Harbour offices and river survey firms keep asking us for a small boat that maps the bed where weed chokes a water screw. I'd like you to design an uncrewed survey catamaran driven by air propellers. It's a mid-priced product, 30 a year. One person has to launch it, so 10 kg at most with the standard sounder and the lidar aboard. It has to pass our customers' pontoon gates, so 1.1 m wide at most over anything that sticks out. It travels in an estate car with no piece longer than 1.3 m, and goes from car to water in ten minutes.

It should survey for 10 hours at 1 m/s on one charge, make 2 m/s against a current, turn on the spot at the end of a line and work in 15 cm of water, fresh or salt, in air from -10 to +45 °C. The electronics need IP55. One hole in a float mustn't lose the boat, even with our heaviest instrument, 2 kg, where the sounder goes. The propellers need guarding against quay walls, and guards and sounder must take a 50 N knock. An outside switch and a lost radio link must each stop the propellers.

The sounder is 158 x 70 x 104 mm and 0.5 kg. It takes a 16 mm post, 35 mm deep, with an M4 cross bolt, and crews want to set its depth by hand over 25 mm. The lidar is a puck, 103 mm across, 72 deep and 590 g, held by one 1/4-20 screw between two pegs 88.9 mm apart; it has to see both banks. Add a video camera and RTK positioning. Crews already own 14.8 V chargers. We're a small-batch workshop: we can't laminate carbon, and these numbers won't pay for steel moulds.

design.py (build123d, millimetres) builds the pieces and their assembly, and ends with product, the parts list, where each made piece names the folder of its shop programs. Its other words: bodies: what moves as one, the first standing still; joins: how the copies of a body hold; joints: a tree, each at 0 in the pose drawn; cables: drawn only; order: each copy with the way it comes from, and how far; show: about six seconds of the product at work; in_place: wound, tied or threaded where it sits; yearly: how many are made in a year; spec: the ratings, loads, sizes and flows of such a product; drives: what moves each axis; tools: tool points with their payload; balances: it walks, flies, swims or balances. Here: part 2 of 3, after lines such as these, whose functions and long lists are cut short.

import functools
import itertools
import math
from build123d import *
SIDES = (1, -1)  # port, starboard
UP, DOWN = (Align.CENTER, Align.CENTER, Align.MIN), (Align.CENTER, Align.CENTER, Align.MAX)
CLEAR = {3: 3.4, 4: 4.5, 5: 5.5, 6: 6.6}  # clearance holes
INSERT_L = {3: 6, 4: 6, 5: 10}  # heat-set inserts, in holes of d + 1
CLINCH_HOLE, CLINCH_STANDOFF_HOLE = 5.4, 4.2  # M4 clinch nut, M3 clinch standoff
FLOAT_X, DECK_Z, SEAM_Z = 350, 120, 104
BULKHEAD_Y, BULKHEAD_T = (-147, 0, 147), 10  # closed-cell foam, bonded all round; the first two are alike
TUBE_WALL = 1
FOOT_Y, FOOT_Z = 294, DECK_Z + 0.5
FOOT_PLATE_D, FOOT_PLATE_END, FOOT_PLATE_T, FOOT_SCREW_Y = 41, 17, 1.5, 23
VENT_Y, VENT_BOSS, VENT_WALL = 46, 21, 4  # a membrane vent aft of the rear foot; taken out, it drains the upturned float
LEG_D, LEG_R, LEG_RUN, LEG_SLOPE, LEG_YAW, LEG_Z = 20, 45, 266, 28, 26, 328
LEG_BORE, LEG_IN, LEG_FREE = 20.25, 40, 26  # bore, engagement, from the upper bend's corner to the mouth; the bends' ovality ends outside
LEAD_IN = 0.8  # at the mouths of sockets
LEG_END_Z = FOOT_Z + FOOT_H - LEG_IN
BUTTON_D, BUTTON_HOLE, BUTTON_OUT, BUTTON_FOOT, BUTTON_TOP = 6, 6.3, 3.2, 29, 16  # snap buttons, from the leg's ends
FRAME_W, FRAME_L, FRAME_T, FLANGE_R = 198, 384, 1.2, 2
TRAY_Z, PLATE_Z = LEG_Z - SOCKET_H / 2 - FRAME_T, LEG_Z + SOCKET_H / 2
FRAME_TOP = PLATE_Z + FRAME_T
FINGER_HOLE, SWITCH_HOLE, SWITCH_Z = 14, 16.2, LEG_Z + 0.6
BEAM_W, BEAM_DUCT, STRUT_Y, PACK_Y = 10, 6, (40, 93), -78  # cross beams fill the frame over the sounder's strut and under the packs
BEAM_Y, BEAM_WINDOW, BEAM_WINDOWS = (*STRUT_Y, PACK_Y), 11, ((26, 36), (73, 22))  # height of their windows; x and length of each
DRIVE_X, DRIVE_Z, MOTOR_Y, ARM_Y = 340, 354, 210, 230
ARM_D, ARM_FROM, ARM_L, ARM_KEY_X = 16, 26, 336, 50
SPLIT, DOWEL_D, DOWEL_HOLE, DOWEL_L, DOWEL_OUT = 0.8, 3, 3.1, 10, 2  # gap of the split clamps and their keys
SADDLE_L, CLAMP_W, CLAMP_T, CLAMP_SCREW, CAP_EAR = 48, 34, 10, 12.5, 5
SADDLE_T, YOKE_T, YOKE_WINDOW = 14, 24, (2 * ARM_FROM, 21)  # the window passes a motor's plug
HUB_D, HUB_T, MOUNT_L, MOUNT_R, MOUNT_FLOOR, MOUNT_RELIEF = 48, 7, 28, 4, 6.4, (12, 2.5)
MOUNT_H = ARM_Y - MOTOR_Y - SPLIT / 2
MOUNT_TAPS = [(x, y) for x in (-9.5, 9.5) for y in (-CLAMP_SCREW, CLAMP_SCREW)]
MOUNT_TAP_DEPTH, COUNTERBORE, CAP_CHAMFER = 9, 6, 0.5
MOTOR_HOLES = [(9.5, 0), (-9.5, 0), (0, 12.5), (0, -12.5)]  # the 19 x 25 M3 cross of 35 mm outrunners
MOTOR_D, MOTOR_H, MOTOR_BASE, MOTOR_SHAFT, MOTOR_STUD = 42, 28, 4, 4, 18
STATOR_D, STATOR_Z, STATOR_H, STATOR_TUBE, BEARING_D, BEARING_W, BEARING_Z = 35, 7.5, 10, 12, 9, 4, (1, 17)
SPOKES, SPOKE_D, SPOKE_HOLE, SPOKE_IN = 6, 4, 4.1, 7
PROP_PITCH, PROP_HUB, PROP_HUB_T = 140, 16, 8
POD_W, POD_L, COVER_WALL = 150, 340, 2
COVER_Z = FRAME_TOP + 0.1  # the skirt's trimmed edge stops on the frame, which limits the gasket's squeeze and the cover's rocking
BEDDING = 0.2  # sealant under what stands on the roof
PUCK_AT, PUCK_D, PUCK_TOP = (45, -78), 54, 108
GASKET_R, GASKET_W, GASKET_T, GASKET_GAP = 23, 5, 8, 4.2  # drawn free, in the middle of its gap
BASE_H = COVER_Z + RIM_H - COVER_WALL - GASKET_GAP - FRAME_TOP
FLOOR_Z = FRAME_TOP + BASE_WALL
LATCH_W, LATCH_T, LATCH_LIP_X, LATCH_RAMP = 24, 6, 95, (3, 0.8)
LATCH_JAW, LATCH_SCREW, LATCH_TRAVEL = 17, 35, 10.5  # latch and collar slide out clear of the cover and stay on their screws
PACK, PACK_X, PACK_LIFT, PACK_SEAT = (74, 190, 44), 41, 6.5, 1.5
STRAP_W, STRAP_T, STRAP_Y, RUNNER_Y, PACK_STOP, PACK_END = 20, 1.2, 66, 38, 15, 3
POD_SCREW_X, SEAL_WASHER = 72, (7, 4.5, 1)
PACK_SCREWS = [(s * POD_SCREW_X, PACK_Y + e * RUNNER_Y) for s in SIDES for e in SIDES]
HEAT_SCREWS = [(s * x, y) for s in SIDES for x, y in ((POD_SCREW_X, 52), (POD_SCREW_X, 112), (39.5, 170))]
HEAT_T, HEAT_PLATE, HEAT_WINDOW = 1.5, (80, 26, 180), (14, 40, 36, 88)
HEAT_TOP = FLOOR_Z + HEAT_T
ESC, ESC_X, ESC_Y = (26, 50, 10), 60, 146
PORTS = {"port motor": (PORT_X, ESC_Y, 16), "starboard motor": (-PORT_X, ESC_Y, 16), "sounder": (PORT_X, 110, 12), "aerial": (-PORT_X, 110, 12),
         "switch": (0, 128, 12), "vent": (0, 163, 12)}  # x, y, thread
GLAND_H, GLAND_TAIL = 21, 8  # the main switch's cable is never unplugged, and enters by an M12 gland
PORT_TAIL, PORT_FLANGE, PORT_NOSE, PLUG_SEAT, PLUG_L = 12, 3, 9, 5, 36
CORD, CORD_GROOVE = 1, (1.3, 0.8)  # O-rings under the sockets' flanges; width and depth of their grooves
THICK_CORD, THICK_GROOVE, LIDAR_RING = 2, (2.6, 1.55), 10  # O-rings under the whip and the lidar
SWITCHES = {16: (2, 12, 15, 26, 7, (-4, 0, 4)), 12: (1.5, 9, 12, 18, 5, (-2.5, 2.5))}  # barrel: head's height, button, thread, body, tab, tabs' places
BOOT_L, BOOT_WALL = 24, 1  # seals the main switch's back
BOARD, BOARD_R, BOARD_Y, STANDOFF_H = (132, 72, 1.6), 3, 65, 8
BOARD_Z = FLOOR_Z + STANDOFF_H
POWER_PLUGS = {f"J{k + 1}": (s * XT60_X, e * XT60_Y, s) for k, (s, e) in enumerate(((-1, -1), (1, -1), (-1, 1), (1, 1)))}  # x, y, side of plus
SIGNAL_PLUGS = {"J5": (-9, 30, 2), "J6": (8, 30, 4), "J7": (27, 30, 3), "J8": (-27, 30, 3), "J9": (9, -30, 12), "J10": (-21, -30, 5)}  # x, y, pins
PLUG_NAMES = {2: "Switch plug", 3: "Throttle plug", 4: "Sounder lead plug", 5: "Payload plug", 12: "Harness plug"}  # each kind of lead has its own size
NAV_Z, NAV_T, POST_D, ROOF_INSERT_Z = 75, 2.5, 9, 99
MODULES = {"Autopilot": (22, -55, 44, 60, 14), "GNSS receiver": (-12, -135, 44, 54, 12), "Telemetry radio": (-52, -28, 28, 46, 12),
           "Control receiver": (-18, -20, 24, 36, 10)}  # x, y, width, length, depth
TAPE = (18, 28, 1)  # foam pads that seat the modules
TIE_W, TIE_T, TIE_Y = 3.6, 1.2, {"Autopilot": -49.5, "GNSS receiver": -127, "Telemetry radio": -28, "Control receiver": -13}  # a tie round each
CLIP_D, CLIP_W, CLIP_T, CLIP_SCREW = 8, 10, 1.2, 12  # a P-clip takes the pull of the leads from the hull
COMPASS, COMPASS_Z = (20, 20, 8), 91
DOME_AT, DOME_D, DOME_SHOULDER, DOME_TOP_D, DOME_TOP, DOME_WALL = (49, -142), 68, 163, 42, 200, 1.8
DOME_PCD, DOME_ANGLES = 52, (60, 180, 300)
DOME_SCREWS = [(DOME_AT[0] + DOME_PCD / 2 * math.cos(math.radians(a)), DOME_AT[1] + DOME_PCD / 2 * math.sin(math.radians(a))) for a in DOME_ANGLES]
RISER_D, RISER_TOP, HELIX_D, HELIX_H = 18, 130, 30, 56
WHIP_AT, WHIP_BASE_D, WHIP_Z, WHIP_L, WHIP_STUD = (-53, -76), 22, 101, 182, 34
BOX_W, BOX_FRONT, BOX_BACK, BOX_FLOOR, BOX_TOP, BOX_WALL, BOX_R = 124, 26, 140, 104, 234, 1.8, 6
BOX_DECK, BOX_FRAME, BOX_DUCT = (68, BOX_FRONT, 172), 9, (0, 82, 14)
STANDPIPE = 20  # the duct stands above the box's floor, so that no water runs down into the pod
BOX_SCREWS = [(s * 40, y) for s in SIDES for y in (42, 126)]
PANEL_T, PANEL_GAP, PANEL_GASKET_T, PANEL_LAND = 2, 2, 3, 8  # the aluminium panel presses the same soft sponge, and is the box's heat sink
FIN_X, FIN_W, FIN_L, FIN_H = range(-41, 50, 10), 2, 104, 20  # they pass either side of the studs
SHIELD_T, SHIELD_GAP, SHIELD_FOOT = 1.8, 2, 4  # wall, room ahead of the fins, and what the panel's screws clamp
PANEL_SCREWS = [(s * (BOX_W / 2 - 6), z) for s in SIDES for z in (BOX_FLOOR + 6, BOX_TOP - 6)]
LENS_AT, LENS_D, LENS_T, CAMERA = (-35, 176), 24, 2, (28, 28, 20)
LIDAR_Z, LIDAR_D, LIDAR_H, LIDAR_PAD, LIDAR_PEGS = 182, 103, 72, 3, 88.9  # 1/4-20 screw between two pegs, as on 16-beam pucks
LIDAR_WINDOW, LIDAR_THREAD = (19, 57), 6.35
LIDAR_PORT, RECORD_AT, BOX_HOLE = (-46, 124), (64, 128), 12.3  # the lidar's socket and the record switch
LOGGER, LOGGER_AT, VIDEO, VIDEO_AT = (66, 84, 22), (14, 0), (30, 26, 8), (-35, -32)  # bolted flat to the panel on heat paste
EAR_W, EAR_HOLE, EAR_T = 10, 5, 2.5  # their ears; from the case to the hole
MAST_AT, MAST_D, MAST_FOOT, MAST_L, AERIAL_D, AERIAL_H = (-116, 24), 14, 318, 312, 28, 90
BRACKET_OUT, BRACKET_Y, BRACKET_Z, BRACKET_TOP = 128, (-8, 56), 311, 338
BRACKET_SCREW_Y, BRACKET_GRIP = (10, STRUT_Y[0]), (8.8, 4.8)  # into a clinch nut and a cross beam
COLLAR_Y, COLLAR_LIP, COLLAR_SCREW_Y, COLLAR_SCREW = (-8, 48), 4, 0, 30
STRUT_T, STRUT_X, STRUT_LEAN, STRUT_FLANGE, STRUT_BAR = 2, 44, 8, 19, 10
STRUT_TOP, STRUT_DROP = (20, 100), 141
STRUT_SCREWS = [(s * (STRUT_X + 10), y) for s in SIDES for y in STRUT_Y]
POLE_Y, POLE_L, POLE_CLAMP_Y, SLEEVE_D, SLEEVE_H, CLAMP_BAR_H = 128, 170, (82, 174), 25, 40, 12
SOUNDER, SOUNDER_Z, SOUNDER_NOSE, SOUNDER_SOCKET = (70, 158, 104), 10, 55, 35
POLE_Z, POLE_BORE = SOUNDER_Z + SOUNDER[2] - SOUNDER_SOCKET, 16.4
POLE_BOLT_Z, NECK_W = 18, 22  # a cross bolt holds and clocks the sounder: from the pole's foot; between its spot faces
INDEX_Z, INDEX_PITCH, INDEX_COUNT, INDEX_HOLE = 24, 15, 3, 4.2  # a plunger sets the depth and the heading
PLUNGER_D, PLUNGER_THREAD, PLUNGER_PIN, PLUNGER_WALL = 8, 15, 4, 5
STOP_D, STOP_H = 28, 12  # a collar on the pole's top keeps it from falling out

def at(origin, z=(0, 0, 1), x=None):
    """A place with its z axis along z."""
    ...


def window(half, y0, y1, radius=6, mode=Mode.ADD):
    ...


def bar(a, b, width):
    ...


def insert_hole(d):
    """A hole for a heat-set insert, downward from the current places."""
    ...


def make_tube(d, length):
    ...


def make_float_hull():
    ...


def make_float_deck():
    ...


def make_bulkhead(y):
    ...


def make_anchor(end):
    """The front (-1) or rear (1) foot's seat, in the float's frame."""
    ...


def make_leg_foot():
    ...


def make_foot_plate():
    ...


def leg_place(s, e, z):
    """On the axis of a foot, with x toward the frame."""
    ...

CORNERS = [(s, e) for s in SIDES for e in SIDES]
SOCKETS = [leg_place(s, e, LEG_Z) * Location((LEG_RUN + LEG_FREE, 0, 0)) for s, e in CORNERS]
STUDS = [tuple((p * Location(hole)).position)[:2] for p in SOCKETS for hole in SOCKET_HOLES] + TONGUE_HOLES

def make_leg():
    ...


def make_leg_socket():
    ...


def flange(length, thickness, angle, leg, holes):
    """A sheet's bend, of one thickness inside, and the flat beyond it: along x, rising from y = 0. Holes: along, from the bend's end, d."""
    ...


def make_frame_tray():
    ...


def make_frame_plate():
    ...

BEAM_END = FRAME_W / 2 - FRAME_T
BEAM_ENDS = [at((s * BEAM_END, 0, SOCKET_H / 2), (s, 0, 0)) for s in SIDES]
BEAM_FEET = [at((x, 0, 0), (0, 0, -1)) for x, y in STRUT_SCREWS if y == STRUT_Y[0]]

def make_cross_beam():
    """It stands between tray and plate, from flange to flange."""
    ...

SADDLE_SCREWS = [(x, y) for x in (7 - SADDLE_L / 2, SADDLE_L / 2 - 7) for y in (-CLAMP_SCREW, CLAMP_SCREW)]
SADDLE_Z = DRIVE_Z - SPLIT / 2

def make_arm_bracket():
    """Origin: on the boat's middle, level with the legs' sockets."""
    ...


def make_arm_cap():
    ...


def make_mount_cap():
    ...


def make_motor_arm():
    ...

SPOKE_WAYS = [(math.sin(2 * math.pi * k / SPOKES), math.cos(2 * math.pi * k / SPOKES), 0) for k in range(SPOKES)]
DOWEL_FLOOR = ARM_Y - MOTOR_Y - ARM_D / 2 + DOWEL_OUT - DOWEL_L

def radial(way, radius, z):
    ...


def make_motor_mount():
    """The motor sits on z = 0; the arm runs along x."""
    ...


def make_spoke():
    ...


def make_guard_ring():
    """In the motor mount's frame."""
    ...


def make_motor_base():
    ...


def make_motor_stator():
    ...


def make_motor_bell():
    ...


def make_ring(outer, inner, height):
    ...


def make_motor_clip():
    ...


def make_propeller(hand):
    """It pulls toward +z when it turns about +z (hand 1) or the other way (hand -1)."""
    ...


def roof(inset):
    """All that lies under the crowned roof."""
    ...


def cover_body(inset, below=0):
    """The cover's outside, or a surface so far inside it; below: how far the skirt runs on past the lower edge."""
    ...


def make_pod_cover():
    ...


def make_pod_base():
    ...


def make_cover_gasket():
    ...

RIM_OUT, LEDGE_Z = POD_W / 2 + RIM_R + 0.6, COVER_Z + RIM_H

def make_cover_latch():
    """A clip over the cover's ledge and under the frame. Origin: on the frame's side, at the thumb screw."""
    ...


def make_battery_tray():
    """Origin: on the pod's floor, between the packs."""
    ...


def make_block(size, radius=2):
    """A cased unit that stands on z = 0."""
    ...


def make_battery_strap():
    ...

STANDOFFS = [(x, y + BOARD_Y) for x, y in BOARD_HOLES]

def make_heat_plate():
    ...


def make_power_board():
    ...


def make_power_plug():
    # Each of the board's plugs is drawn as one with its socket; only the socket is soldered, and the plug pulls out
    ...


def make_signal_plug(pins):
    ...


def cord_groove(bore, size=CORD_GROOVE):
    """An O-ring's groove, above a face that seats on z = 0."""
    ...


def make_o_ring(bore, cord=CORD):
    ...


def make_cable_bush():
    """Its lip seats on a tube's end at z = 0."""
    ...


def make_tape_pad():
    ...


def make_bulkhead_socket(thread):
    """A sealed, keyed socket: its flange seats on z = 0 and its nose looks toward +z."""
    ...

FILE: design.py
def make_bulkhead_plug(thread):
    with BuildPart() as plug:
        with BuildSketch(Plane.XZ):
            Polygon((thread / 2, 0), (thread / 2 + 2, 0), (thread / 2 + 2, 12), (thread / 2 + 0.5, 13), (thread / 2 + 0.5, PLUG_L - 10), (4, PLUG_L),
                    (0, PLUG_L), (0, PORT_FLANGE + PORT_NOSE - PLUG_SEAT), (thread / 2, PORT_FLANGE + PORT_NOSE - PLUG_SEAT), align=None)
        revolve(axis=Axis.Z)
        with PolarLocations(thread / 2 + 2, 12):
            Cylinder(0.6, 12, align=UP, mode=Mode.SUBTRACT)
    return plug.part


def make_pressure_vent():
    with BuildPart() as vent:
        Cylinder(6, 8, align=DOWN)
        with BuildSketch():
            RegularPolygon(8, 6, major_radius=False)
        extrude(amount=6)
        with Locations((0, 0, 3.5)):
            Hole(3, 12)
            Box(20, 3, 1.5, align=DOWN, mode=Mode.SUBTRACT)
        Cylinder(6, 1, align=UP)  # the membrane
        add(cord_groove(12), mode=Mode.SUBTRACT)
    return vent.part


def make_cable_gland():
    """Its flange seats on z = 0."""
    # Body, seal and dome nut are drawn as one
    with BuildPart() as gland:
        Cylinder(6, GLAND_TAIL, align=DOWN)
        Cylinder(8.5, 1.5, align=UP)
        Cylinder(7, GLAND_H, align=UP)
        fillet(gland.edges().sort_by(Axis.Z)[-1], 4)
        for z, height in ((1.5, 3.5), (6, 7.5)):
            with BuildSketch(Plane.XY.offset(z)):
                RegularPolygon(7.5, 6, major_radius=False)
            extrude(amount=height)
        Hole(2.05)
        add(cord_groove(12), mode=Mode.SUBTRACT)
    return gland.part


def make_push_switch(barrel):
    """A panel push button: its head bears on a rubber ring at z = 0."""
    # The latching button is drawn as one with its body
    head, button, thread, body, tab, tabs = SWITCHES[barrel]
    with BuildPart() as switch:
        Cylinder(barrel / 2 + 1, head, align=UP)
        chamfer(switch.edges().sort_by(Axis.Z)[-1], 0.6)
        Cylinder(button / 2, head + 0.3, align=UP)
        Cylinder(barrel / 2, thread, align=DOWN)
        Cylinder(barrel / 2 - 1, body, align=DOWN)
        with Locations(*[(x, 0, -body) for x in tabs]):
            Box(0.5, 2.5, tab, align=DOWN)
    return switch.part


def make_switch_boot():
    """Shrunk over the 16 mm switch's body and tabs, down to its cable."""
    _, _, thread, body, tab, _ = SWITCHES[16]
    r, top, tips = 7, -thread - 2, -body - tab
    with BuildPart() as boot:
        with BuildSketch(Plane.XZ):
            Polygon((r, top), (r + BOOT_WALL, top), (r + BOOT_WALL, tips), (2 + BOOT_WALL, top - BOOT_L), (2, top - BOOT_L), (r, tips), align=None)
        revolve(axis=Axis.Z)
    return boot.part


# ---------------------------------------------------------------- navigation gear; tray, dome, whip base and scanner housing share the cover's origin

CLIP_Y = BOX_SCREWS[1][1]


def make_navigation_tray():
    posts = DOME_SCREWS + BOX_SCREWS + [WHIP_AT]
    pilot, gnss = MODULES["Autopilot"][:2], MODULES["GNSS receiver"][:2]
    with BuildPart() as tray:
        with BuildSketch(Plane.XY.offset(NAV_Z)):
            for x, y, width, length, _ in MODULES.values():
                with Locations((x, y)):
                    RectangleRounded(width - 6, length - 6, 4)
            with Locations(DOME_AT):
                Circle(RISER_D / 2 + 6)
            with Locations(PUCK_AT):
                RectangleRounded(COMPASS[0] + 4, COMPASS[1] + 4, 4)
            front_port, rear_port, front_starboard, rear_starboard = BOX_SCREWS
            for a, b in (*((DOME_AT, p) for p in DOME_SCREWS), (DOME_SCREWS[0], PUCK_AT), (DOME_SCREWS[1], gnss), (gnss, WHIP_AT), (WHIP_AT, pilot),
                         (WHIP_AT, front_starboard), (MODULES["Control receiver"][:2], pilot), (pilot, front_port), (front_port, rear_port),
                         (front_starboard, rear_starboard), (front_port, front_starboard), (rear_port, rear_starboard)):
                bar(a, b, POST_D + 3)
        extrude(amount=NAV_T)
        with BuildPart():
            with Locations(*[(x, y, NAV_Z) for x, y in posts]):
                Cylinder(POST_D / 2 + 1, PUCK_TOP - NAV_Z, align=UP)
            add(roof(COVER_WALL), mode=Mode.INTERSECT)
        with Locations((*DOME_AT, NAV_Z)):
            Cylinder(RISER_D / 2, RISER_TOP - NAV_Z, align=UP)
            Hole(RISER_D / 2 - 3)
        with Locations((*PUCK_AT, NAV_Z)):
            Box(COMPASS[0], COMPASS[1] - 8, COMPASS_Z - NAV_Z, align=UP)
            with Locations((6, 0)):
                Hole(2.5)
        with Locations(*DOME_SCREWS, *BOX_SCREWS, (CLIP_SCREW, CLIP_Y)):
            Hole(CLEAR[4] / 2)
        with Locations(WHIP_AT):
            Hole(CLEAR[6] / 2)
    return tray.part


def make_module_tie(name):
    """Round a module, its pad and the tray. Origin: on the tray's underside, over the module's middle."""
    _, _, width, _, depth = MODULES[name]
    half = [(width / 2, -TAPE[2] - depth), (width / 2, -TAPE[2]), (width / 2 - 3, NAV_T)]
    with BuildPart() as tie:
        with BuildSketch(Plane.XZ):
            loop = Polygon(*half, *[(-x, z) for x, z in half[::-1]], align=None)
            offset(amount=TIE_T)
            add(loop, mode=Mode.SUBTRACT)
        extrude(amount=TIE_W / 2, both=True)
        with Locations((0, 0, NAV_T)):
            Box(6.4, 6.2, 4.6, align=UP)
    return tie.part


def make_lead_clip():
    """A P-clip: it seats on z = 0, and the leads run along y."""
    with BuildPart() as clip:
        with BuildSketch(Plane.XZ):
            Rectangle(CLIP_SCREW + CLIP_W / 2, 2 * CLIP_T, align=Align.MIN)
            with Locations((0, CLIP_D / 2 + CLIP_T)):
                Circle(CLIP_D / 2 + CLIP_T)
                Circle(CLIP_D / 2, mode=Mode.SUBTRACT)
        extrude(amount=CLIP_W / 2, both=True)
        fillet(clip.edges().filter_by(Axis.Z).group_by(Axis.X)[-1], 4)
        with Locations((CLIP_SCREW, 0)):
            Hole(2.2)
    return clip.part


def roof_inserts(places):
    """Ways up from the roof to M4 inserts."""
    with Locations(*[at((x, y, ROOF_INSERT_Z), (0, 0, -1)) for x, y in places]):
        insert_hole(4)
        Cylinder(3, 40, align=UP, mode=Mode.SUBTRACT)


def make_antenna_dome():
    r, top, low = DOME_D / 2, DOME_TOP_D / 2, NAV_Z - 10
    with BuildPart() as dome:
        for wall, mode in ((0, Mode.ADD), (DOME_WALL, Mode.SUBTRACT)):
            with BuildSketch(Plane((*DOME_AT, 0), x_dir=(1, 0, 0), z_dir=(0, -1, 0))) as side:
                Polygon((0, low), (r + 0.5 - wall, low), (r - 0.5 - wall, DOME_SHOULDER - wall), (top + 0.5 - wall, DOME_SHOULDER - wall),
                        (top - 0.5 - wall, DOME_TOP - wall), (0, DOME_TOP - wall), align=None)
                fillet(side.vertices().sort_by_distance((r, DOME_SHOULDER))[0], 9 - wall)
                fillet(side.vertices().sort_by_distance((top, DOME_TOP))[0], 4 - wall)
            revolve(axis=Axis((*DOME_AT, 0), (0, 0, 1)), mode=mode)
        with BuildSketch(Plane((*DOME_AT, low))):
            with PolarLocations(DOME_PCD / 2 + 1.5, len(DOME_ANGLES), DOME_ANGLES[0]):
                RectangleRounded(12, 10, 1)
        extrude(amount=ROOF_INSERT_Z + 10 - low)
        add(cover_body(-BEDDING), mode=Mode.SUBTRACT)
        roof_inserts(DOME_SCREWS)
    return dome.part


def make_gnss_antenna():
    with BuildPart() as antenna:
        Cylinder(HELIX_D / 2, HELIX_H, align=UP)
        fillet(antenna.edges().sort_by(Axis.Z)[-1], 6)
        Cylinder(RISER_D / 2 - 3.1, 10, align=DOWN)
    return antenna.part


def make_whip_base():
    with BuildPart() as base:
        with Locations((*WHIP_AT, WHIP_Z)):
            Cylinder(WHIP_BASE_D / 2, 16, align=DOWN)
            chamfer(base.edges().sort_by(Axis.Z)[-1], 2.5)
            CounterBoreHole(CLEAR[6] / 2, 3 + THICK_GROOVE[0], THICK_GROOVE[1])
        add(roof(-BEDDING), mode=Mode.SUBTRACT)
    return base.part


def make_whip_antenna():
    with BuildPart() as whip:
        with BuildSketch(Plane.XZ):
            Polygon((0, -WHIP_STUD), (3, -WHIP_STUD), (3, 0), (6.5, 0), (4.5, 44), (1.8, 54), (1.5, WHIP_L - 24), (3, WHIP_L - 20), (3, WHIP_L - 8),
                    (1, WHIP_L), (0, WHIP_L), align=None)
        revolve(axis=Axis.Z)
    return whip.part


BOX_MID, BOX_H = (BOX_FLOOR + BOX_TOP) / 2, BOX_TOP - BOX_FLOOR
PANEL_Y = BOX_FRONT - PANEL_GAP


def panel_outline(inset, mode=Mode.ADD):
    RectangleRounded(BOX_W - 2 * inset, BOX_H - 2 * inset, max(BOX_R - inset, 3), mode=mode)


def panel_holes(d, mode=Mode.SUBTRACT):
    with Locations(*[(x, z - BOX_MID) for x, z in PANEL_SCREWS]):
        Circle(d / 2, mode=mode)


def panel_corners():
    """The seal's way round the inside of each screw."""
    with Locations(*[(x - math.copysign(2, x), z - BOX_MID - math.copysign(2, z - BOX_MID)) for x, z in PANEL_SCREWS]):
        Circle(7)
    panel_holes(11, Mode.ADD)


def make_scanner_housing():
    low, depth = NAV_Z - 10, BOX_BACK - BOX_FRONT
    with BuildPart() as housing:
        with Locations((0, BOX_FRONT + depth / 2, low)):
            Box(BOX_W, depth, BOX_TOP - low, align=UP)
            top = housing.faces().sort_by(Axis.Z)[-1].edges()
            fillet(top.filter_by(Axis.Y), BOX_R)
        with Locations((0, BOX_FRONT + depth / 2, BOX_FLOOR - 2.5)):  # hollow plinth
            Box(BOX_W - 2 * BOX_WALL - 1, depth - 2 * BOX_WALL - 1, BOX_FLOOR, align=DOWN, mode=Mode.SUBTRACT)
        with BuildSketch(Plane.XY.offset(BOX_FLOOR)):
            window(*BOX_DECK, 5)
        extrude(amount=-2.5)
        with BuildSketch(Plane((0, BOX_BACK - BOX_WALL, BOX_MID - BOX_WALL / 2), x_dir=(1, 0, 0), z_dir=(0, -1, 0))):
            RectangleRounded(BOX_W - 2 * BOX_WALL, BOX_H - BOX_WALL, BOX_R - BOX_WALL)
        extrude(amount=depth - BOX_WALL - 3, mode=Mode.SUBTRACT)
        front = Plane((0, BOX_FRONT, BOX_MID), x_dir=(1, 0, 0), z_dir=(0, -1, 0))
        with BuildSketch(front):
            panel_outline(BOX_FRAME)
        extrude(amount=-4, mode=Mode.SUBTRACT)
        with BuildSketch(front):
            panel_corners()
        extrude(amount=-7)
        with BuildSketch(front):  # lands that stop the gasket's squeeze
            panel_holes(PANEL_LAND, Mode.ADD)
        extrude(amount=PANEL_GAP)
        with Locations(*[at((x, PANEL_Y, z), (0, -1, 0)) for x, z in PANEL_SCREWS]):
            insert_hole(3)
        with Locations(*[(x, y, low) for x, y in BOX_SCREWS]):
            Cylinder(POST_D / 2 + 1, ROOF_INSERT_Z + 9 - low, align=UP)
        with Locations((*BOX_DUCT[:2], low)):
            Cylinder(BOX_DUCT[2] / 2 + 3, BOX_FLOOR - low, align=UP)
            Cylinder(BOX_DUCT[2] / 2 + BOX_WALL, BOX_FLOOR + STANDPIPE - low, align=UP)
            Cylinder(BOX_DUCT[2] / 2, BOX_FLOOR + STANDPIPE - low, align=UP, mode=Mode.SUBTRACT)
        with Locations(at((0, BOX_BACK, LIDAR_Z), (0, 1, 0))):  # the lidar's seat, ribbed inside
            Box(LIDAR_PEGS + 10, 20, LIDAR_PAD, align=UP)
            Box(20, LIDAR_PEGS, LIDAR_PAD, align=UP)
            Cylinder(10, 6, align=DOWN)
            with Locations((LIDAR_PEGS / 2, 0), (-LIDAR_PEGS / 2, 0)):
                Cylinder(1.9, LIDAR_PAD + 3, align=UP)
            Cylinder(3.4, 14, mode=Mode.SUBTRACT)
            with Locations((0, 0, LIDAR_PAD - THICK_GROOVE[1])):
                add(cord_groove(LIDAR_RING, THICK_GROOVE), mode=Mode.SUBTRACT)
        with Locations((14, BOX_BACK - 5, BOX_MID - 0.5), (-14, BOX_BACK - 5, BOX_MID - 0.5)):
            Box(2, 9, BOX_H - 1)
        with Locations(at((LIDAR_PORT[0], BOX_BACK, LIDAR_PORT[1]), (0, 1, 0)), at((BOX_W / 2, *RECORD_AT), (1, 0, 0))):
            Hole(BOX_HOLE / 2, BOX_WALL + 0.5)
        add(roof(-BEDDING), mode=Mode.SUBTRACT)
        roof_inserts(BOX_SCREWS)
    return housing.part


LENS, LENS_BOSS, LENS_SEAT, LENS_HOLE = (LENS_AT[0], LENS_AT[1] - BOX_MID), LENS_D + 8, LENS_D + 0.5, LENS_D - 6
PANEL_STUDS = [(x, y + e * (size[1] / 2 + EAR_HOLE)) for (x, y), size in ((LOGGER_AT, LOGGER), (VIDEO_AT, VIDEO)) for e in SIDES]


def panel_blank():
    with BuildSketch(mode=Mode.PRIVATE) as blank:
        panel_outline(0.3)
    return blank.sketch


def make_scanner_panel():
    """Its inner face lies on z = 0."""
    with BuildPart() as panel:
        extrude(panel_blank(), amount=PANEL_T)
        with BuildSketch(Plane.XY.offset(PANEL_T)):
            with Locations(*[(x, 0) for x in FIN_X]):
                Rectangle(FIN_W, FIN_L)
            with Locations(LENS):
                Circle(LENS_BOSS / 2)
        extrude(amount=FIN_H)
        with Locations((*LENS, PANEL_T + FIN_H)):
            CounterBoreHole(LENS_HOLE / 2, LENS_SEAT / 2, LENS_T)
        with Locations(*[(x, z - BOX_MID) for x, z in PANEL_SCREWS]):
            Hole(CLEAR[3] / 2)
        with Locations(*PANEL_STUDS):
            Hole(1.5)
    return panel.part


def make_panel_gasket():
    with BuildPart() as gasket:
        with BuildSketch():
            panel_outline(0.5)
            panel_outline(BOX_FRAME - 1, Mode.SUBTRACT)
            panel_corners()
            panel_holes(PANEL_LAND + 0.4)
        extrude(amount=PANEL_GASKET_T)
    return gasket.part


def make_panel_shield():
    """In the scanner panel's frame. It keeps hands and sun off the fins; air enters low down and leaves above."""
    top, slots = PANEL_T + FIN_H + SHIELD_GAP + SHIELD_T, range(-44, 45, 8)
    with BuildPart() as shield:
        with BuildSketch(Plane.XY.offset(PANEL_T)):
            panel_outline(0.3)
            panel_outline(0.3 + SHIELD_T, Mode.SUBTRACT)
            panel_holes(10, Mode.ADD)
        extrude(amount=FIN_H + SHIELD_GAP)
        with BuildSketch(Plane.XY.offset(top)):
            panel_outline(0.3)
        extrude(amount=-SHIELD_T)
        with Locations(*[(x, 0, PANEL_T + SHIELD_FOOT) for x in slots]):
            Box(6, BOX_H, FIN_H - SHIELD_FOOT, align=UP, mode=Mode.SUBTRACT)
        with Locations(*[(x, 5 - BOX_H / 2, PANEL_T + SHIELD_FOOT) for x in slots]):  # the lower slots run on round the front edge
            Box(6, 10, FIN_H, align=UP, mode=Mode.SUBTRACT)
        with Locations(LENS):
            Hole(LENS_D / 2 + 0.5)
        with Locations(*[(x, z - BOX_MID, top) for x, z in PANEL_SCREWS]):
            CounterBoreHole(CLEAR[3] / 2, COUNTERBORE / 2, top - PANEL_T - SHIELD_FOOT)
    return shield.part


def make_eared_unit(size):
    """A unit in a metal case, with an ear at each end; it stands on z = 0."""
    with BuildPart() as unit:
        add(make_block(size))
        with BuildSketch():
            RectangleRounded(EAR_W, size[1] + 2 * EAR_HOLE + 8, 3)
            with GridLocations(0, size[1] + 2 * EAR_HOLE, 1, 2):
                Circle(CLEAR[3] / 2, mode=Mode.SUBTRACT)
        extrude(amount=EAR_T)
    return unit.part


def make_lens_window():
    with BuildPart() as glass:
        Cylinder(LENS_D / 2, LENS_T, align=UP)
    return glass.part


def make_camera():
    with BuildPart() as camera:
        Box(*CAMERA, align=DOWN)
        Cylinder(7, PANEL_T + FIN_H - LENS_T - 0.5, align=UP)
    return camera.part


def make_lidar_body():
    low, high = LIDAR_WINDOW
    with BuildPart() as lidar:
        with BuildSketch(Plane.XZ):
            Polygon((0, 0), (LIDAR_D / 2, 0), (LIDAR_D / 2, low), (LIDAR_D / 2 - 4, low), (LIDAR_D / 2 - 4, high), (LIDAR_D / 2, high),
                    (LIDAR_D / 2, LIDAR_H - 4), (LIDAR_D / 2 - 6, LIDAR_H), (0, LIDAR_H), align=None)
        revolve(axis=Axis.Z)
        Cylinder(LIDAR_THREAD / 2, 8, align=UP, mode=Mode.SUBTRACT)
        with Locations((LIDAR_PEGS / 2, 0), (-LIDAR_PEGS / 2, 0)):
            Cylinder(2, 5, align=UP, mode=Mode.SUBTRACT)
    return lidar.part


# ---------------------------------------------------------------- mast

def make_mast_bracket():
    """Origin: on the mast's axis, at the bracket's upper face."""
    inner, outer, depth = -FRAME_W / 2 - MAST_AT[0], -BRACKET_OUT - MAST_AT[0], BRACKET_TOP - BRACKET_Z
    y0, y1 = (y - MAST_AT[1] for y in BRACKET_Y)
    with BuildPart() as bracket:
        with Locations(((inner + outer) / 2, (y0 + y1) / 2)):
            Box(inner - outer, y1 - y0, depth, align=DOWN)
        fillet(bracket.edges().filter_by(Axis.Z).group_by(Axis.X)[0], 4)
        CounterSinkHole(MAST_D / 2 + 0.1, MAST_D / 2 + LEAD_IN, BRACKET_TOP - MAST_FOOT, 90)
        with Locations((inner / 2 - 1, 0, -depth)):  # the aerial lead's way out
            Box(inner + 4, 6, MAST_FOOT - BRACKET_Z, align=UP, mode=Mode.SUBTRACT)
        with Locations((0, COLLAR_SCREW_Y - MAST_AT[1])):
            insert_hole(4)
            Hole(CLEAR[4] / 2, 12)
        for y, grip in zip(BRACKET_SCREW_Y, BRACKET_GRIP):
            with Locations(at((outer, y - MAST_AT[1], LEG_Z - BRACKET_TOP), (-1, 0, 0))):
                CounterBoreHole(CLEAR[4] / 2, 4.2, inner - outer - grip)
    return bracket.part


def make_latch_collar():
    """It draws the cover's ledge down; with its screw slackened it slides outboard, round the mast."""
    out, lip, ledge = -RIM_OUT - MAST_AT[0], -LATCH_LIP_X - MAST_AT[0], LEDGE_Z - BRACKET_TOP
    with BuildPart() as collar:
        with BuildSketch(Plane.XZ.offset(MAST_AT[1] - COLLAR_Y[0])):
            Polygon((-out, 0), (out, 0), (out, ledge), (lip, ledge), (lip, ledge + COLLAR_LIP - 1), (lip - 1, ledge + COLLAR_LIP),
                    (2 - out, ledge + COLLAR_LIP), (-out, ledge + COLLAR_LIP - 2), align=None)
        extrude(amount=COLLAR_Y[0] - COLLAR_Y[1])
        with BuildSketch():
            for y, width in ((0, MAST_D + 0.5), (COLLAR_SCREW_Y - MAST_AT[1], CLEAR[4])):
                bar((0, y), (LATCH_TRAVEL, y), width)
        extrude(amount=ledge + COLLAR_LIP, mode=Mode.SUBTRACT)
    return collar.part


def make_mast():
    return make_tube(MAST_D, MAST_L)


def make_mast_aerial():
    spigot = MAST_D / 2 - TUBE_WALL - 0.05
    with BuildPart() as aerial:
        with BuildSketch(Plane.XZ):
            Polygon((0, -20), (spigot - 1, -20), (spigot, -19), (spigot, 0), (MAST_D / 2 + 0.5, 0), (AERIAL_D / 2 - 1, 36), (AERIAL_D / 2, AERIAL_H - 2),
                    (AERIAL_D / 2 - 2, AERIAL_H), (0, AERIAL_H), align=None)
        revolve(axis=Axis.Z)
    return aerial.part


# ---------------------------------------------------------------- sounder

def strut_place(s):
    """A strut plate's inner face, at the start of its bend; z looks outward and y up."""
    cos, sin = math.cos(math.radians(STRUT_LEAN)), math.sin(math.radians(STRUT_LEAN))
    return at((s * (STRUT_X - 2 * STRUT_T * cos), 0, TRAY_Z - 2 * STRUT_T * (1 - sin)), (s * cos, 0, -sin), (0, s, 0))


def strut_web():
    (a, b), (c, d) = STRUT_TOP, POLE_CLAMP_Y
    head = [(a + 7, -14), (b - 7, -14)]
    waist, knees = [(57, -61), (122, -61)], [(88, -108), (150, -108)]
    feet = [(c, -STRUT_DROP), (POLE_Y, -STRUT_DROP), (d, -STRUT_DROP)]
    with BuildSketch(mode=Mode.PRIVATE) as web:
        with Locations(((a + b) / 2, 0)):
            Rectangle(b - a, 20, align=(Align.CENTER, Align.MAX))
        for k in (0, 1):
            bar(head[k], knees[k], STRUT_BAR + 2)
            bar(knees[k], feet[k], STRUT_BAR - 1)
            bar(knees[k], feet[k + 1], STRUT_BAR - 1)
        bar(*waist, STRUT_BAR / 2)
        bar(feet[0], feet[2], STRUT_BAR + 3)
        with Locations(feet[0], feet[2]):
            Circle(CLEAR[4] / 2, mode=Mode.SUBTRACT)
    return web.sketch


STRUT_MIDDLE, STRUT_WIDTH = sum(STRUT_TOP) / 2, STRUT_TOP[1] - STRUT_TOP[0]
STRUT_HOLES = [(y - STRUT_MIDDLE, x - STRUT_X, CLEAR[4]) for x, y in STRUT_SCREWS if x > 0]


def make_port_strut():
    with BuildPart() as strut:
        extrude(strut_web(), amount=STRUT_T, dir=(0, 0, 1))
        add(Location((STRUT_MIDDLE, 0, 0)) * flange(STRUT_WIDTH, STRUT_T, 90 - STRUT_LEAN, STRUT_FLANGE, STRUT_HOLES))
    return strut.part


def make_starboard_strut():
    with BuildPart() as strut:
        add(mirror(make_port_strut(), Plane.YZ, mode=Mode.PRIVATE))
    return strut.part


STRUT_FEET = [strut_place(s) * Location((s * y, -STRUT_DROP, 0)) for s in SIDES for y in POLE_CLAMP_Y]
CLAMP_Z = STRUT_FEET[0].position.Z
PINCH, PINCH_W = (0, -SLEEVE_D / 2 - 2.5, SLEEVE_H - CLAMP_BAR_H / 2 - 7), 20  # takes up the pole's play
PLUNGER_Y = POLE_BORE / 2 + 0.2 + PLUNGER_THREAD  # the plunger's seat, aft of the pole's axis
INDEX_HOLES = [CLAMP_Z + INDEX_Z - POLE_Z + k * INDEX_PITCH for k in range(INDEX_COUNT)]  # from the pole's foot


def make_pole_clamp():
    """Origin: on the pole's axis, level with the strut's screws."""
    half, lean = STRUT_FEET[0].position.X, CLAMP_BAR_H / 2 * math.tan(math.radians(STRUT_LEAN))
    with BuildPart() as clamp:
        for y in POLE_CLAMP_Y:
            with BuildSketch(Plane.XZ.offset(POLE_Y - y)):
                Polygon((lean - half, -CLAMP_BAR_H / 2), (half - lean, -CLAMP_BAR_H / 2), (half + lean, CLAMP_BAR_H / 2), (-half - lean, CLAMP_BAR_H / 2), align=None)
            extrude(amount=CLAMP_BAR_H / 2, both=True)
        Box(12, POLE_CLAMP_Y[1] - POLE_CLAMP_Y[0], CLAMP_BAR_H)
        with Locations((0, 0, -CLAMP_BAR_H / 2)):
            Cylinder(SLEEVE_D / 2, SLEEVE_H, align=UP)
        with Locations(PINCH):
            Box(PINCH_W, 13, 14)
            Box(2.5, 20, 18, mode=Mode.SUBTRACT)  # the slit
            with Locations((0, 6, -9)):
                Box(SLEEVE_D + 2, 18, 1.5, mode=Mode.SUBTRACT)  # frees both jaws from the sleeve below
        with Locations(at((0, PLUNGER_Y, INDEX_Z), (0, 1, 0))):  # the plunger's boss, with a slot from above for its nut
            Box(18, 2 * (SLEEVE_H - CLAMP_BAR_H / 2 - INDEX_Z), PLUNGER_THREAD + 2, align=DOWN)
            Hole(PLUNGER_D / 2 + 0.15, PLUNGER_Y)
            with Locations((0, -3, -PLUNGER_WALL)):
                Box(13.4, 22, 4.4, align=DOWN, mode=Mode.SUBTRACT)
        with Locations((0, 0, SLEEVE_H - CLAMP_BAR_H / 2), at((0, 0, -CLAMP_BAR_H / 2), (0, 0, -1))):
            CounterSinkHole(POLE_BORE / 2, POLE_BORE / 2 + LEAD_IN, SLEEVE_H, 90)
        with Locations(at(PINCH, (1, 0, 0))):
            Hole(CLEAR[4] / 2)
        with Locations(at((-PINCH_W / 2, *PINCH[1:]), (-1, 0, 0))):
            Cylinder(2.5, INSERT_L[4], align=DOWN, mode=Mode.SUBTRACT)
        with Locations(*[Location((0, -POLE_Y, -CLAMP_Z)) * foot for foot in STRUT_FEET]):
            Cylinder(2.5, INSERT_L[4] + 3, align=DOWN, mode=Mode.SUBTRACT)
    return clamp.part


def make_sounder_pole():
    with BuildPart() as pole:
        add(make_tube(ARM_D, POLE_L))
        with Locations(at((0, 0, POLE_BOLT_Z), (1, 0, 0))):
            Hole(INDEX_HOLE / 2)
        with Locations(*[at((0, ARM_D / 2, z), (0, 1, 0)) for z in INDEX_HOLES]):
            Hole(INDEX_HOLE / 2, ARM_D / 2)
    return pole.part


def make_pole_collar():
    """A set collar, DIN 705; its screw looks along -y."""
    with BuildPart() as collar:
        add(make_ring(STOP_D, ARM_D + 0.1, STOP_H))
        with Locations(at((0, -STOP_D / 2, STOP_H / 2), (0, -1, 0))):
            Hole(3, STOP_D / 2)
    return collar.part


def make_plunger_body():
    """Its hexagon seats on z = 0."""
    with BuildPart() as body:
        Cylinder(PLUNGER_D / 2, PLUNGER_THREAD, align=DOWN)
        chamfer(body.edges().sort_by(Axis.Z)[0], 0.6)
        with BuildSketch():
            RegularPolygon(5, 6, major_radius=False)
        extrude(amount=5)
        Hole(PLUNGER_PIN / 2 + 0.03)
    return body.part


def make_plunger_pin():
    r, tip = PLUNGER_PIN / 2, -PLUNGER_THREAD - PLUNGER_PIN
    with BuildPart() as pin:
        with BuildSketch(Plane.XZ) as side:
            Polygon((0, tip), (r - 0.3, tip), (r, tip + 0.3), (r, 5.3), (5.5, 5.3), (5.5, 11), (9, 15), (9, 22.3), (0, 22.3), align=None)
            fillet(side.vertices().sort_by_distance((9, 22.3))[0], 5)
        revolve(axis=Axis.Z)
    return pin.part


def make_sounder():
    """Origin: on its face, under the pole."""
    width, length, height = SOUNDER
    with BuildPart() as sounder:
        with BuildSketch():
            with Locations((0, length / 2 - SOUNDER_NOSE)):
                Ellipse(width / 2, length / 2)
        extrude(amount=38)
        fillet(sounder.faces().sort_by(Axis.Z)[-1].edges(), 13)
        fillet(sounder.faces().sort_by(Axis.Z)[0].edges(), 5)
        for z, chord in ((30, 70), (height, 34)):
            with BuildSketch(Plane((0, chord / 2 - 17, z))):
                Ellipse(12, chord / 2)
        loft()
        with Locations((0, 0, height)):
            Hole(ARM_D / 2 + 0.1, SOUNDER_SOCKET)
        with Locations(*[at((s * NECK_W / 2, 0, height - SOUNDER_SOCKET + POLE_BOLT_Z), (s, 0, 0)) for s in SIDES]):
            Cylinder(5.5, 3, align=UP, mode=Mode.SUBTRACT)
            Hole(INDEX_HOLE / 2, NECK_W / 2)
        with Locations((0, length - SOUNDER_NOSE - 28)):  # the paddle wheel's well
            Box(12, 26, 16, align=UP, mode=Mode.SUBTRACT)
    return sounder.part


# ---------------------------------------------------------------- standard parts

def make_cap_screw(d, length):
    """ISO 4762."""
    with BuildPart() as screw:
        Cylinder({3: 5.5, 4: 7, 6.35: 9.5}[d] / 2, d, align=UP)
        chamfer(screw.edges().sort_by(Axis.Z)[-1], d / 12)
        Cylinder(d / 2, length, align=DOWN)
        chamfer(screw.edges().sort_by(Axis.Z)[0], d / 8)
        with BuildSketch(Plane.XY.offset(d)):
            RegularPolygon({3: 2.5, 4: 3, 6.35: 4.8}[d] / 2, 6, major_radius=False)
        extrude(amount=-0.55 * d, mode=Mode.SUBTRACT)
    return screw.part


def make_button_screw(d, length):
    """ISO 7380."""
    head, high = 0.95 * d, 0.55 * d
    with BuildPart() as screw:
        with BuildSketch(Plane.XZ):
            with BuildLine():
                Polyline((0.4 * d, high), (0, high), (0, -length), (0.38 * d, -length), (d / 2, d / 8 - length), (d / 2, 0), (head, 0), (head, 0.15 * high))
                RadiusArc((head, 0.15 * high), (0.4 * d, high), -1.1 * d)
            make_face()
        revolve(axis=Axis.Z)
        with BuildSketch(Plane.XY.offset(high)):
            RegularPolygon({3: 2, 4: 2.5, 5: 3}[d] / 2, 6, major_radius=False)
        extrude(amount=-0.6 * high, mode=Mode.SUBTRACT)
    return screw.part


def make_set_screw(d, length):
    with BuildPart() as screw:
        Cylinder(d / 2, length, align=DOWN)
        chamfer(screw.edges().sort_by(Axis.Z)[0], d / 6)
        with BuildSketch():
            RegularPolygon(d / 4, 6, major_radius=False)
        extrude(amount=-d / 2, mode=Mode.SUBTRACT)
    return screw.part


def make_thumb_screw(length, collar=0):
    """M4, with a knurled head: low (DIN 653), or on a collar (DIN 464)."""
    with BuildPart() as screw:
        with Locations((0, 0, collar)):
            Cylinder(8, 3.5, align=UP)
            with PolarLocations(8, 20):
                Cylinder(0.5, 3.5, align=UP, mode=Mode.SUBTRACT)
        Cylinder(4, collar + 1, align=UP)
        Cylinder(2, length, align=DOWN)
        chamfer(screw.edges().sort_by(Axis.Z)[0], 0.4)
    return screw.part


def make_nut(d, flats, height, collar=0):
    """A hexagon nut; collar: the height of a lock nut's nylon insert."""
    with BuildPart() as nut:
        with BuildSketch():
            RegularPolygon(flats / 2, 6, major_radius=False)
        extrude(amount=height)
        if collar:
            Cylinder(0.47 * flats, height + collar, align=UP)
        Hole(d / 2)
    return nut.part


def make_insert(d):
    with BuildPart() as insert:
        Cylinder((d + 1) / 2, INSERT_L[d], align=DOWN)
        Hole(d / 2)
    return insert.part


def make_clinch_nut():
    with BuildPart() as nut:
        Cylinder(3.95, 2, align=UP)
        Cylinder(CLINCH_HOLE / 2, 0.9, align=DOWN)
        Hole(2)
    return nut.part


def make_pin(d, length):
    with BuildPart() as pin:
        Cylinder(d / 2, length, align=UP)
        chamfer(pin.edges().sort_by(Axis.Z)[-1], 0.3)
    return pin.part


def make_snap_button():
    """A V spring inside the leg, which runs along x; the button looks along z."""
    width, thick, flat, back = 8, 0.5, 5, -32.75
    seat = math.sqrt((LEG_D - 2 * TUBE_WALL) ** 2 - width ** 2) / 2 - 0.02
    z = seat - thick / 2
    with BuildPart() as clip:
        with BuildSketch(Plane.XZ):
            with BuildLine():
                FilletPolyline((flat, z), (-flat, z), (back, 2.4), (back, -2.4), (-flat, -z), (flat, -z), radius=1.8)
            trace(line_width=thick)
        extrude(amount=width / 2, both=True)
        with Locations((0, 0, z)):
            Cylinder(BUTTON_D / 2, LEG_D / 2 + BUTTON_OUT - z, align=UP)
        fillet(clip.faces().sort_by(Axis.Z)[-1].edges(), 0.4 * BUTTON_D)
    return clip.part


# ---------------------------------------------------------------- places

BELOW, AHEAD, ASTERN, PORT, STARBOARD = (0, 0, -1), (0, -1, 0), (0, 1, 0), (1, 0, 0), (-1, 0, 0)
ON_COVER = Location((0, 0, COVER_Z))
FEET = [(s * FLOAT_X, e * FOOT_Y) for s, e in CORNERS]
FOOT_SCREWS = [(x, y + e * FOOT_SCREW_Y) for x, y in FEET for e in SIDES]
FLOAT_VENTS = [Location((s * FLOAT_X, FOOT_Y + VENT_Y, FOOT_Z)) for s in SIDES]
MOUNTS = [at((s * DRIVE_X, MOTOR_Y, DRIVE_Z), ASTERN) for s in SIDES]
MOTORS = [at((s * DRIVE_X, MOTOR_Y, DRIVE_Z), AHEAD) for s in SIDES]
SADDLES = [Location((s * ARM_KEY_X, ARM_Y, SADDLE_Z)) for s in SIDES]
PANEL = ON_COVER * at((0, PANEL_Y, BOX_MID), AHEAD)
LIDAR = ON_COVER * at((0, BOX_BACK + LIDAR_PAD, LIDAR_Z), ASTERN)
BULKHEADS = {name: at((x, y, FLOOR_Z), BELOW) for name, (x, y, _) in PORTS.items()}
BULKHEADS["lidar"] = ON_COVER * at((LIDAR_PORT[0], BOX_BACK, LIDAR_PORT[1]), ASTERN)
MOTOR_PORTS, SIGNAL_PORTS = ("port motor", "starboard motor"), ("sounder", "lidar")
MAIN_SWITCH = at((0, -FRAME_L / 2, SWITCH_Z), AHEAD)
RECORD_SWITCH = ON_COVER * at((BOX_W / 2, *RECORD_AT), PORT)
PINCH_AT = Location((0, POLE_Y, CLAMP_Z)) * at(PINCH, PORT)
PLUNGER = at((0, POLE_Y + PLUNGER_Y, CLAMP_Z + INDEX_Z), ASTERN, BELOW)
POLE_BOLT, POLE_STOP = at((NECK_W / 2, POLE_Y, POLE_Z + POLE_BOLT_Z), PORT), Location((0, POLE_Y, POLE_Z + POLE_L - STOP_H))
LATCH_HEAD = at((RIM_OUT + LATCH_T, 0, LEG_Z), PORT)
LEAD_CLIP = ON_COVER * at((0, CLIP_Y, NAV_Z), BELOW)
BOARD_TOP = BOARD_Z + BOARD[2]
MODULE_SEATS = {name: at((x, y, COVER_Z + NAV_Z), BELOW) for name, (x, y, *_) in MODULES.items()}
TUBE_ENDS = [*(at((s * x, ARM_Y, DRIVE_Z), (s * way, 0, 0)) for s in SIDES for x, way in ((ARM_FROM, -1), (ARM_FROM + ARM_L, 1))),
             at((0, POLE_Y, POLE_Z + POLE_L))]

SEALED_M12 = {"Signal socket-1": BULKHEADS["sounder"], "Signal socket-2": BULKHEADS["lidar"], "Cable gland-1": BULKHEADS["switch"],
              "Aerial socket-1": BULKHEADS["aerial"], "Pressure vent-1": BULKHEADS["vent"], "Record switch-1": RECORD_SWITCH,
              "Pressure vent-2": FLOAT_VENTS[0], "Pressure vent-3": FLOAT_VENTS[1]}
SEALED_M16 = {"Motor socket-1": BULKHEADS["port motor"], "Motor socket-2": BULKHEADS["starboard motor"], "Main switch-1": MAIN_SWITCH}
BEAMS = [Location((0, y, TRAY_Z + FRAME_T)) for y in BEAM_Y]
BEAM_INSERTS = [BEAM_ENDS + BEAM_FEET * (y in STRUT_Y) for y in BEAM_Y]
BEAM_SCREWS = [at((s * FRAME_W / 2, y, LEG_Z), (s, 0, 0)) for s in SIDES for y in BEAM_Y if s > 0 or y not in BRACKET_SCREW_Y]
POD_SCREWS = [*(Location((x, y, FLOOR_Z + PACK_SEAT)) for x, y in PACK_SCREWS), *(Location((x, y, HEAT_TOP)) for x, y in HEAT_SCREWS)]


def up(z):
    return Location((0, 0, z))


def behind(wall):
    """The far side of a panel, looking away from it."""
    return Location((0, 0, -wall), (180, 0, 0))


def copies(part, places):
    return [place * part for place in places]


if __name__ == "__main__":
    insert = {d: make_insert(d) for d in INSERT_L}
    signal_socket, signal_plug = make_bulkhead_socket(12), make_bulkhead_plug(12)
    module = {name: MODULE_SEATS[name] * up(TAPE[2]) * make_block(size) for name, (_, _, *size) in MODULES.items()}
    xh = {pins: [Location((x, y + BOARD_Y, BOARD_TOP)) for x, y, n in SIGNAL_PLUGS.values() if n == pins] for pins in PLUG_NAMES}
    xt60 = [at((x, y + BOARD_Y, BOARD_TOP), x=(plus, 0, 0)) for x, y, plus in POWER_PLUGS.values()]
    tie = {name: Location((x, TIE_Y[name], COVER_Z + NAV_Z)) * make_module_tie(name) for name, (x, *_) in MODULES.items()}
    assembly = Compound(children=[
        Location((0, 0, PLATE_Z)) * make_frame_plate(),  # Frame plate-1
        Location((0, 0, TRAY_Z)) * make_frame_tray(),  # Frame tray-1
        *copies(make_leg_socket(), SOCKETS),  # Leg socket
        *copies(make_pin(3, 30), [at((x, y, FRAME_TOP), BELOW) for x, y in STUDS]),  # Frame stud
        *copies(make_nut(3, 5.5, 2.4, 1.6), [at((x, y, TRAY_Z), BELOW) for x, y in STUDS]),  # Frame nut
        *copies(make_clinch_nut(), [at((x, y, PLATE_Z), BELOW) for x, y in PACK_SCREWS + HEAT_SCREWS]),  # Clinch nut
        at((-BEAM_END, BRACKET_SCREW_Y[0], LEG_Z), PORT) * make_clinch_nut(),  # Clinch nut-11
        at((BEAM_END, 0, LEG_Z), STARBOARD) * make_clinch_nut(),  # Clinch nut-12
        *copies(make_cross_beam(), BEAMS),  # Cross beam
        *copies(insert[4], [beam * p for beam, places in zip(BEAMS, BEAM_INSERTS) for p in places]),  # Beam insert
        *copies(make_button_screw(4, 8), BEAM_SCREWS),  # Beam screw
        *copies(make_leg(), [leg_place(s, e, LEG_END_Z) for s, e in CORNERS]),  # Leg
        *copies(make_snap_button(), [p * at((LEG_IN - BUTTON_TOP, 0, 0), BELOW) for p in SOCKETS]),  # Snap button
        *copies(make_snap_button(), [leg_place(s, e, LEG_END_Z + BUTTON_FOOT) * at((0, 0, 0), PORT, BELOW) for s, e in CORNERS]),  # Snap button
        *copies(make_float_hull(), [Location((s * FLOAT_X, 0, 0)) for s in SIDES]),  # Float hull
        *copies(make_float_deck(), [Location((s * FLOAT_X, 0, 0)) for s in SIDES]),  # Float deck
        *copies(make_bulkhead(BULKHEAD_Y[0]), [at((s * FLOAT_X, y + BULKHEAD_T / 2, SEAM_Z), AHEAD) for s in SIDES for y in BULKHEAD_Y[:2]]),  # Wide bulkhead
        *copies(make_bulkhead(BULKHEAD_Y[2]), [at((s * FLOAT_X, BULKHEAD_Y[2] + BULKHEAD_T / 2, SEAM_Z), AHEAD) for s in SIDES]),  # Narrow bulkhead
        *copies(make_anchor(1), [Location((s * FLOAT_X, 0, 0)) for s in SIDES]),  # Rear anchor
        *copies(make_anchor(-1), [Location((s * FLOAT_X, 0, 0)) for s in SIDES]),  # Front anchor
        *copies(insert[5], [Location((x, y, FOOT_Z)) for x, y in FOOT_SCREWS]),  # Anchor insert
        *copies(make_leg_foot(), [leg_place(s, e, FOOT_Z) for s, e in CORNERS]),  # Leg foot
        *copies(make_foot_plate(), [Location((x, y, FOOT_Z)) for x, y in FEET]),  # Foot plate
        *copies(make_button_screw(5, 10), [Location((x, y, FOOT_Z + FOOT_PLATE_T)) for x, y in FOOT_SCREWS]),  # Foot screw
        Location((0, 0, LEG_Z)) * make_arm_bracket(),  # Arm bracket-1
        *copies(make_pin(DOWEL_D, DOWEL_L), [p * up((SPLIT - ARM_D) / 2 + DOWEL_OUT - DOWEL_L) for p in SADDLES]),  # Arm key
        *copies(make_pin(DOWEL_D, DOWEL_L), [p * up(DOWEL_FLOOR) for p in MOUNTS]),  # Arm key
        *copies(make_motor_arm(), [at((s * ARM_FROM, ARM_Y, DRIVE_Z), (s, 0, 0)) for s in SIDES]),  # Motor arm
        *copies(make_arm_cap(), [p * up(SPLIT) for p in SADDLES]),  # Arm cap
        *copies(make_motor_mount(), MOUNTS),  # Motor mount
        *copies(make_mount_cap(), [p * up(MOUNT_H + SPLIT) for p in MOUNTS]),  # Mount cap
        *copies(make_cap_screw(3, 25), [p * Location((*hole, SPLIT + CAP_EAR)) for p in SADDLES for hole in SADDLE_SCREWS]),  # Arm bolt
        *copies(make_nut(3, 5.5, 2.4, 1.6), [p * Location(hole) * behind(SADDLE_T) for p in SADDLES for hole in SADDLE_SCREWS]),  # Arm nut
        *copies(make_cap_screw(3, 12), [p * Location((*hole, MOUNT_H + SPLIT + CAP_EAR)) for p in MOUNTS for hole in MOUNT_TAPS]),  # Clamp screw
        *copies(make_guard_ring(), MOUNTS),  # Guard ring
        *copies(make_spoke(), [p * radial(way, HUB_D / 2 - SPOKE_IN, HUB_T / 2) for p in MOUNTS for way in SPOKE_WAYS]),  # Spoke
        *copies(make_motor_base(), MOTORS),  # Motor base
        *copies(make_motor_stator(), MOTORS),  # Motor stator
        *copies(make_ring(BEARING_D, 6.8, BEARING_W), [p * up(z) for p in MOTORS for z in BEARING_Z]),  # Motor bearing outer ring
        *copies(make_ring(6.7, MOTOR_SHAFT, BEARING_W), [p * up(z) for p in MOTORS for z in BEARING_Z]),  # Motor bearing inner ring
        *copies(make_motor_bell(), MOTORS),  # Motor bell
        *copies(make_motor_clip(), [p * up(BEARING_Z[0] - 0.6) for p in MOTORS]),  # Motor clip
        *copies(make_cap_screw(3, 10), [p * Location((*hole, MOUNT_FLOOR)) for p in MOUNTS for hole in MOTOR_HOLES]),  # Motor screw
        MOTORS[0] * up(MOTOR_H) * make_propeller(1),  # Port propeller-1
        MOTORS[1] * up(MOTOR_H) * make_propeller(-1),  # Starboard propeller-1
        *copies(make_ring(12, 6.4, 1.6), [p * up(MOTOR_H + PROP_HUB_T) for p in MOTORS]),  # Propeller washer
        *copies(make_nut(6, 10, 5.2, 1.8), [p * up(MOTOR_H + PROP_HUB_T + 1.6) for p in MOTORS]),  # Propeller nut
        Location((0, 0, FRAME_TOP)) * make_pod_base(),  # Pod base-1
        Location((0, 0, FRAME_TOP + BASE_H - (GASKET_T - GASKET_GAP) / 2)) * make_cover_gasket(),  # Cover gasket-1
        Location((0, PACK_Y, FLOOR_Z)) * make_battery_tray(),  # Battery tray-1
        *copies(make_block(PACK, 3), [Location((s * PACK_X, PACK_Y, FLOOR_Z + PACK_LIFT)) for s in SIDES]),  # Battery
        *copies(make_battery_strap(), [Location((s * PACK_X, PACK_Y + e * STRAP_Y, FLOOR_Z + PACK_LIFT)) for s, e in CORNERS]),  # Battery strap
        Location((0, 0, FLOOR_Z)) * make_heat_plate(),  # Heat plate-1
        *copies(make_ring(*SEAL_WASHER), POD_SCREWS),  # Sealing washer
        *copies(make_button_screw(4, 8), [p * up(SEAL_WASHER[2]) for p in POD_SCREWS]),  # Pod screw
        *copies(make_block(ESC), [Location((s * ESC_X, ESC_Y, HEAT_TOP)) for s in SIDES]),  # Motor controller
        *copies(make_ring(CLINCH_STANDOFF_HOLE, 3, STANDOFF_H), [Location((x, y, FLOOR_Z)) for x, y in STANDOFFS]),  # Standoff
        Location((0, BOARD_Y, BOARD_Z)) * make_power_board(),  # Power board-1
        *copies(make_button_screw(3, 6), [Location((x, y, BOARD_TOP)) for x, y in STANDOFFS]),  # Board screw
        *copies(make_power_plug(), xt60[:2]),  # Pack plug
        *copies(make_power_plug(), xt60[2:]),  # Drive plug
        *copies(make_signal_plug(2), xh[2]),  # Switch plug
        *copies(make_signal_plug(3), xh[3]),  # Throttle plug
        *copies(make_signal_plug(4), xh[4]),  # Sounder lead plug
        *copies(make_signal_plug(5), xh[5]),  # Payload plug
        *copies(make_signal_plug(12), xh[12]),  # Harness plug
        *copies(make_bulkhead_socket(16), [BULKHEADS[name] for name in MOTOR_PORTS]),  # Motor socket
        *copies(make_nut(16, 19, 3), [BULKHEADS[name] * behind(HEAT_T) for name in MOTOR_PORTS]),  # M16 socket nut
        *copies(make_bulkhead_plug(16), [BULKHEADS[name] * up(PLUG_SEAT) for name in MOTOR_PORTS]),  # Motor plug
        *copies(signal_socket, [BULKHEADS[name] for name in SIGNAL_PORTS]),  # Signal socket
        *copies(signal_plug, [BULKHEADS[name] * up(PLUG_SEAT) for name in SIGNAL_PORTS]),  # Signal plug
        BULKHEADS["aerial"] * signal_socket,  # Aerial socket-1
        BULKHEADS["aerial"] * up(PLUG_SEAT) * signal_plug,  # Aerial plug-1
        *copies(make_pressure_vent(), [BULKHEADS["vent"], *FLOAT_VENTS]),  # Pressure vent
        *copies(make_nut(12, 15, 3), [BULKHEADS[name] * behind(HEAT_T) for name in ("sounder", "aerial", "vent")]),  # M12 socket nut
        BULKHEADS["lidar"] * behind(BOX_WALL) * make_nut(12, 15, 3),  # M12 socket nut-4
        *copies(make_nut(12, 15, 3), [p * behind(VENT_WALL) for p in FLOAT_VENTS]),  # M12 socket nut
        BULKHEADS["switch"] * make_cable_gland(),  # Cable gland-1
        BULKHEADS["switch"] * behind(HEAT_T) * make_nut(12, 17, 5),  # Gland nut-1
        MAIN_SWITCH * up(CORD_GROOVE[1]) * make_push_switch(16),  # Main switch-1
        MAIN_SWITCH * behind(FRAME_T) * make_nut(16, 18, 3),  # Main switch nut-1
        MAIN_SWITCH * up(CORD_GROOVE[1]) * make_switch_boot(),  # Switch boot-1
        RECORD_SWITCH * up(CORD_GROOVE[1]) * make_push_switch(12),  # Record switch-1
        RECORD_SWITCH * behind(BOX_WALL) * make_nut(12, 14, 3),  # Record switch nut-1
        *copies(make_o_ring(12), [p * up(CORD_GROOVE[1] / 2) for p in SEALED_M12.values()]),  # M12 O-ring
        *copies(make_o_ring(16), [p * up(CORD_GROOVE[1] / 2) for p in SEALED_M16.values()]),  # M16 O-ring
        *copies(make_cable_bush(), TUBE_ENDS),  # Cable bush
        *copies(make_tape_pad(), MODULE_SEATS.values()),  # Tape pad
        ON_COVER * make_pod_cover(),  # Pod cover-1
        Location((FRAME_W / 2, 0, LEG_Z)) * make_cover_latch(),  # Cover latch-1
        LATCH_HEAD * make_thumb_screw(LATCH_SCREW),  # Latch screw-1
        LATCH_HEAD * behind(LATCH_SCREW - 6.4) * make_nut(4, 7, 3.2, 1.8),  # Latch stop nut-1
        ON_COVER * make_navigation_tray(),  # Navigation tray-1
        module["Autopilot"],  # Autopilot-1
        module["GNSS receiver"],  # GNSS receiver-1
        module["Telemetry radio"],  # Telemetry radio-1
        module["Control receiver"],  # Control receiver-1
        tie["Autopilot"],  # Autopilot tie-1
        tie["GNSS receiver"],  # GNSS receiver tie-1
        tie["Telemetry radio"],  # Telemetry radio tie-1
        tie["Control receiver"],  # Control receiver tie-1
        LEAD_CLIP * make_lead_clip(),  # Lead clip-1
        LEAD_CLIP * Location((CLIP_SCREW, 0, 2 * CLIP_T)) * make_button_screw(4, 12),  # Clip screw-1
        LEAD_CLIP * Location((CLIP_SCREW, 0)) * behind(NAV_T) * make_nut(4, 7, 3.2, 1.8),  # Clip nut-1
        ON_COVER * Location((*PUCK_AT, COMPASS_Z)) * make_block(COMPASS),  # Compass-1
        ON_COVER * Location((*DOME_AT, RISER_TOP)) * make_gnss_antenna(),  # GNSS antenna-1
        ON_COVER * make_antenna_dome(),  # Antenna dome-1
        ON_COVER * make_whip_base(),  # Whip base-1
        ON_COVER * Location((*WHIP_AT, WHIP_Z)) * make_whip_antenna(),  # Whip antenna-1
        ON_COVER * Location((*WHIP_AT, WHIP_Z - THICK_GROOVE[1] / 2)) * make_o_ring(6, THICK_CORD),  # Whip O-ring-1
        ON_COVER * at((*WHIP_AT, NAV_Z), BELOW) * make_nut(6, 10, 5.2, 1.8),  # Whip nut-1
        ON_COVER * make_scanner_housing(),  # Scanner housing-1
        *copies(insert[4], [ON_COVER * at((x, y, ROOF_INSERT_Z), BELOW) for x, y in DOME_SCREWS + BOX_SCREWS]),  # M4 insert
        *copies(make_cap_screw(4, 30), [ON_COVER * at((x, y, NAV_Z), BELOW) for x, y in DOME_SCREWS + BOX_SCREWS]),  # Roof screw
        PANEL * make_scanner_panel(),  # Scanner panel-1
        PANEL * up(-PANEL_GASKET_T) * make_panel_gasket(),  # Panel gasket-1
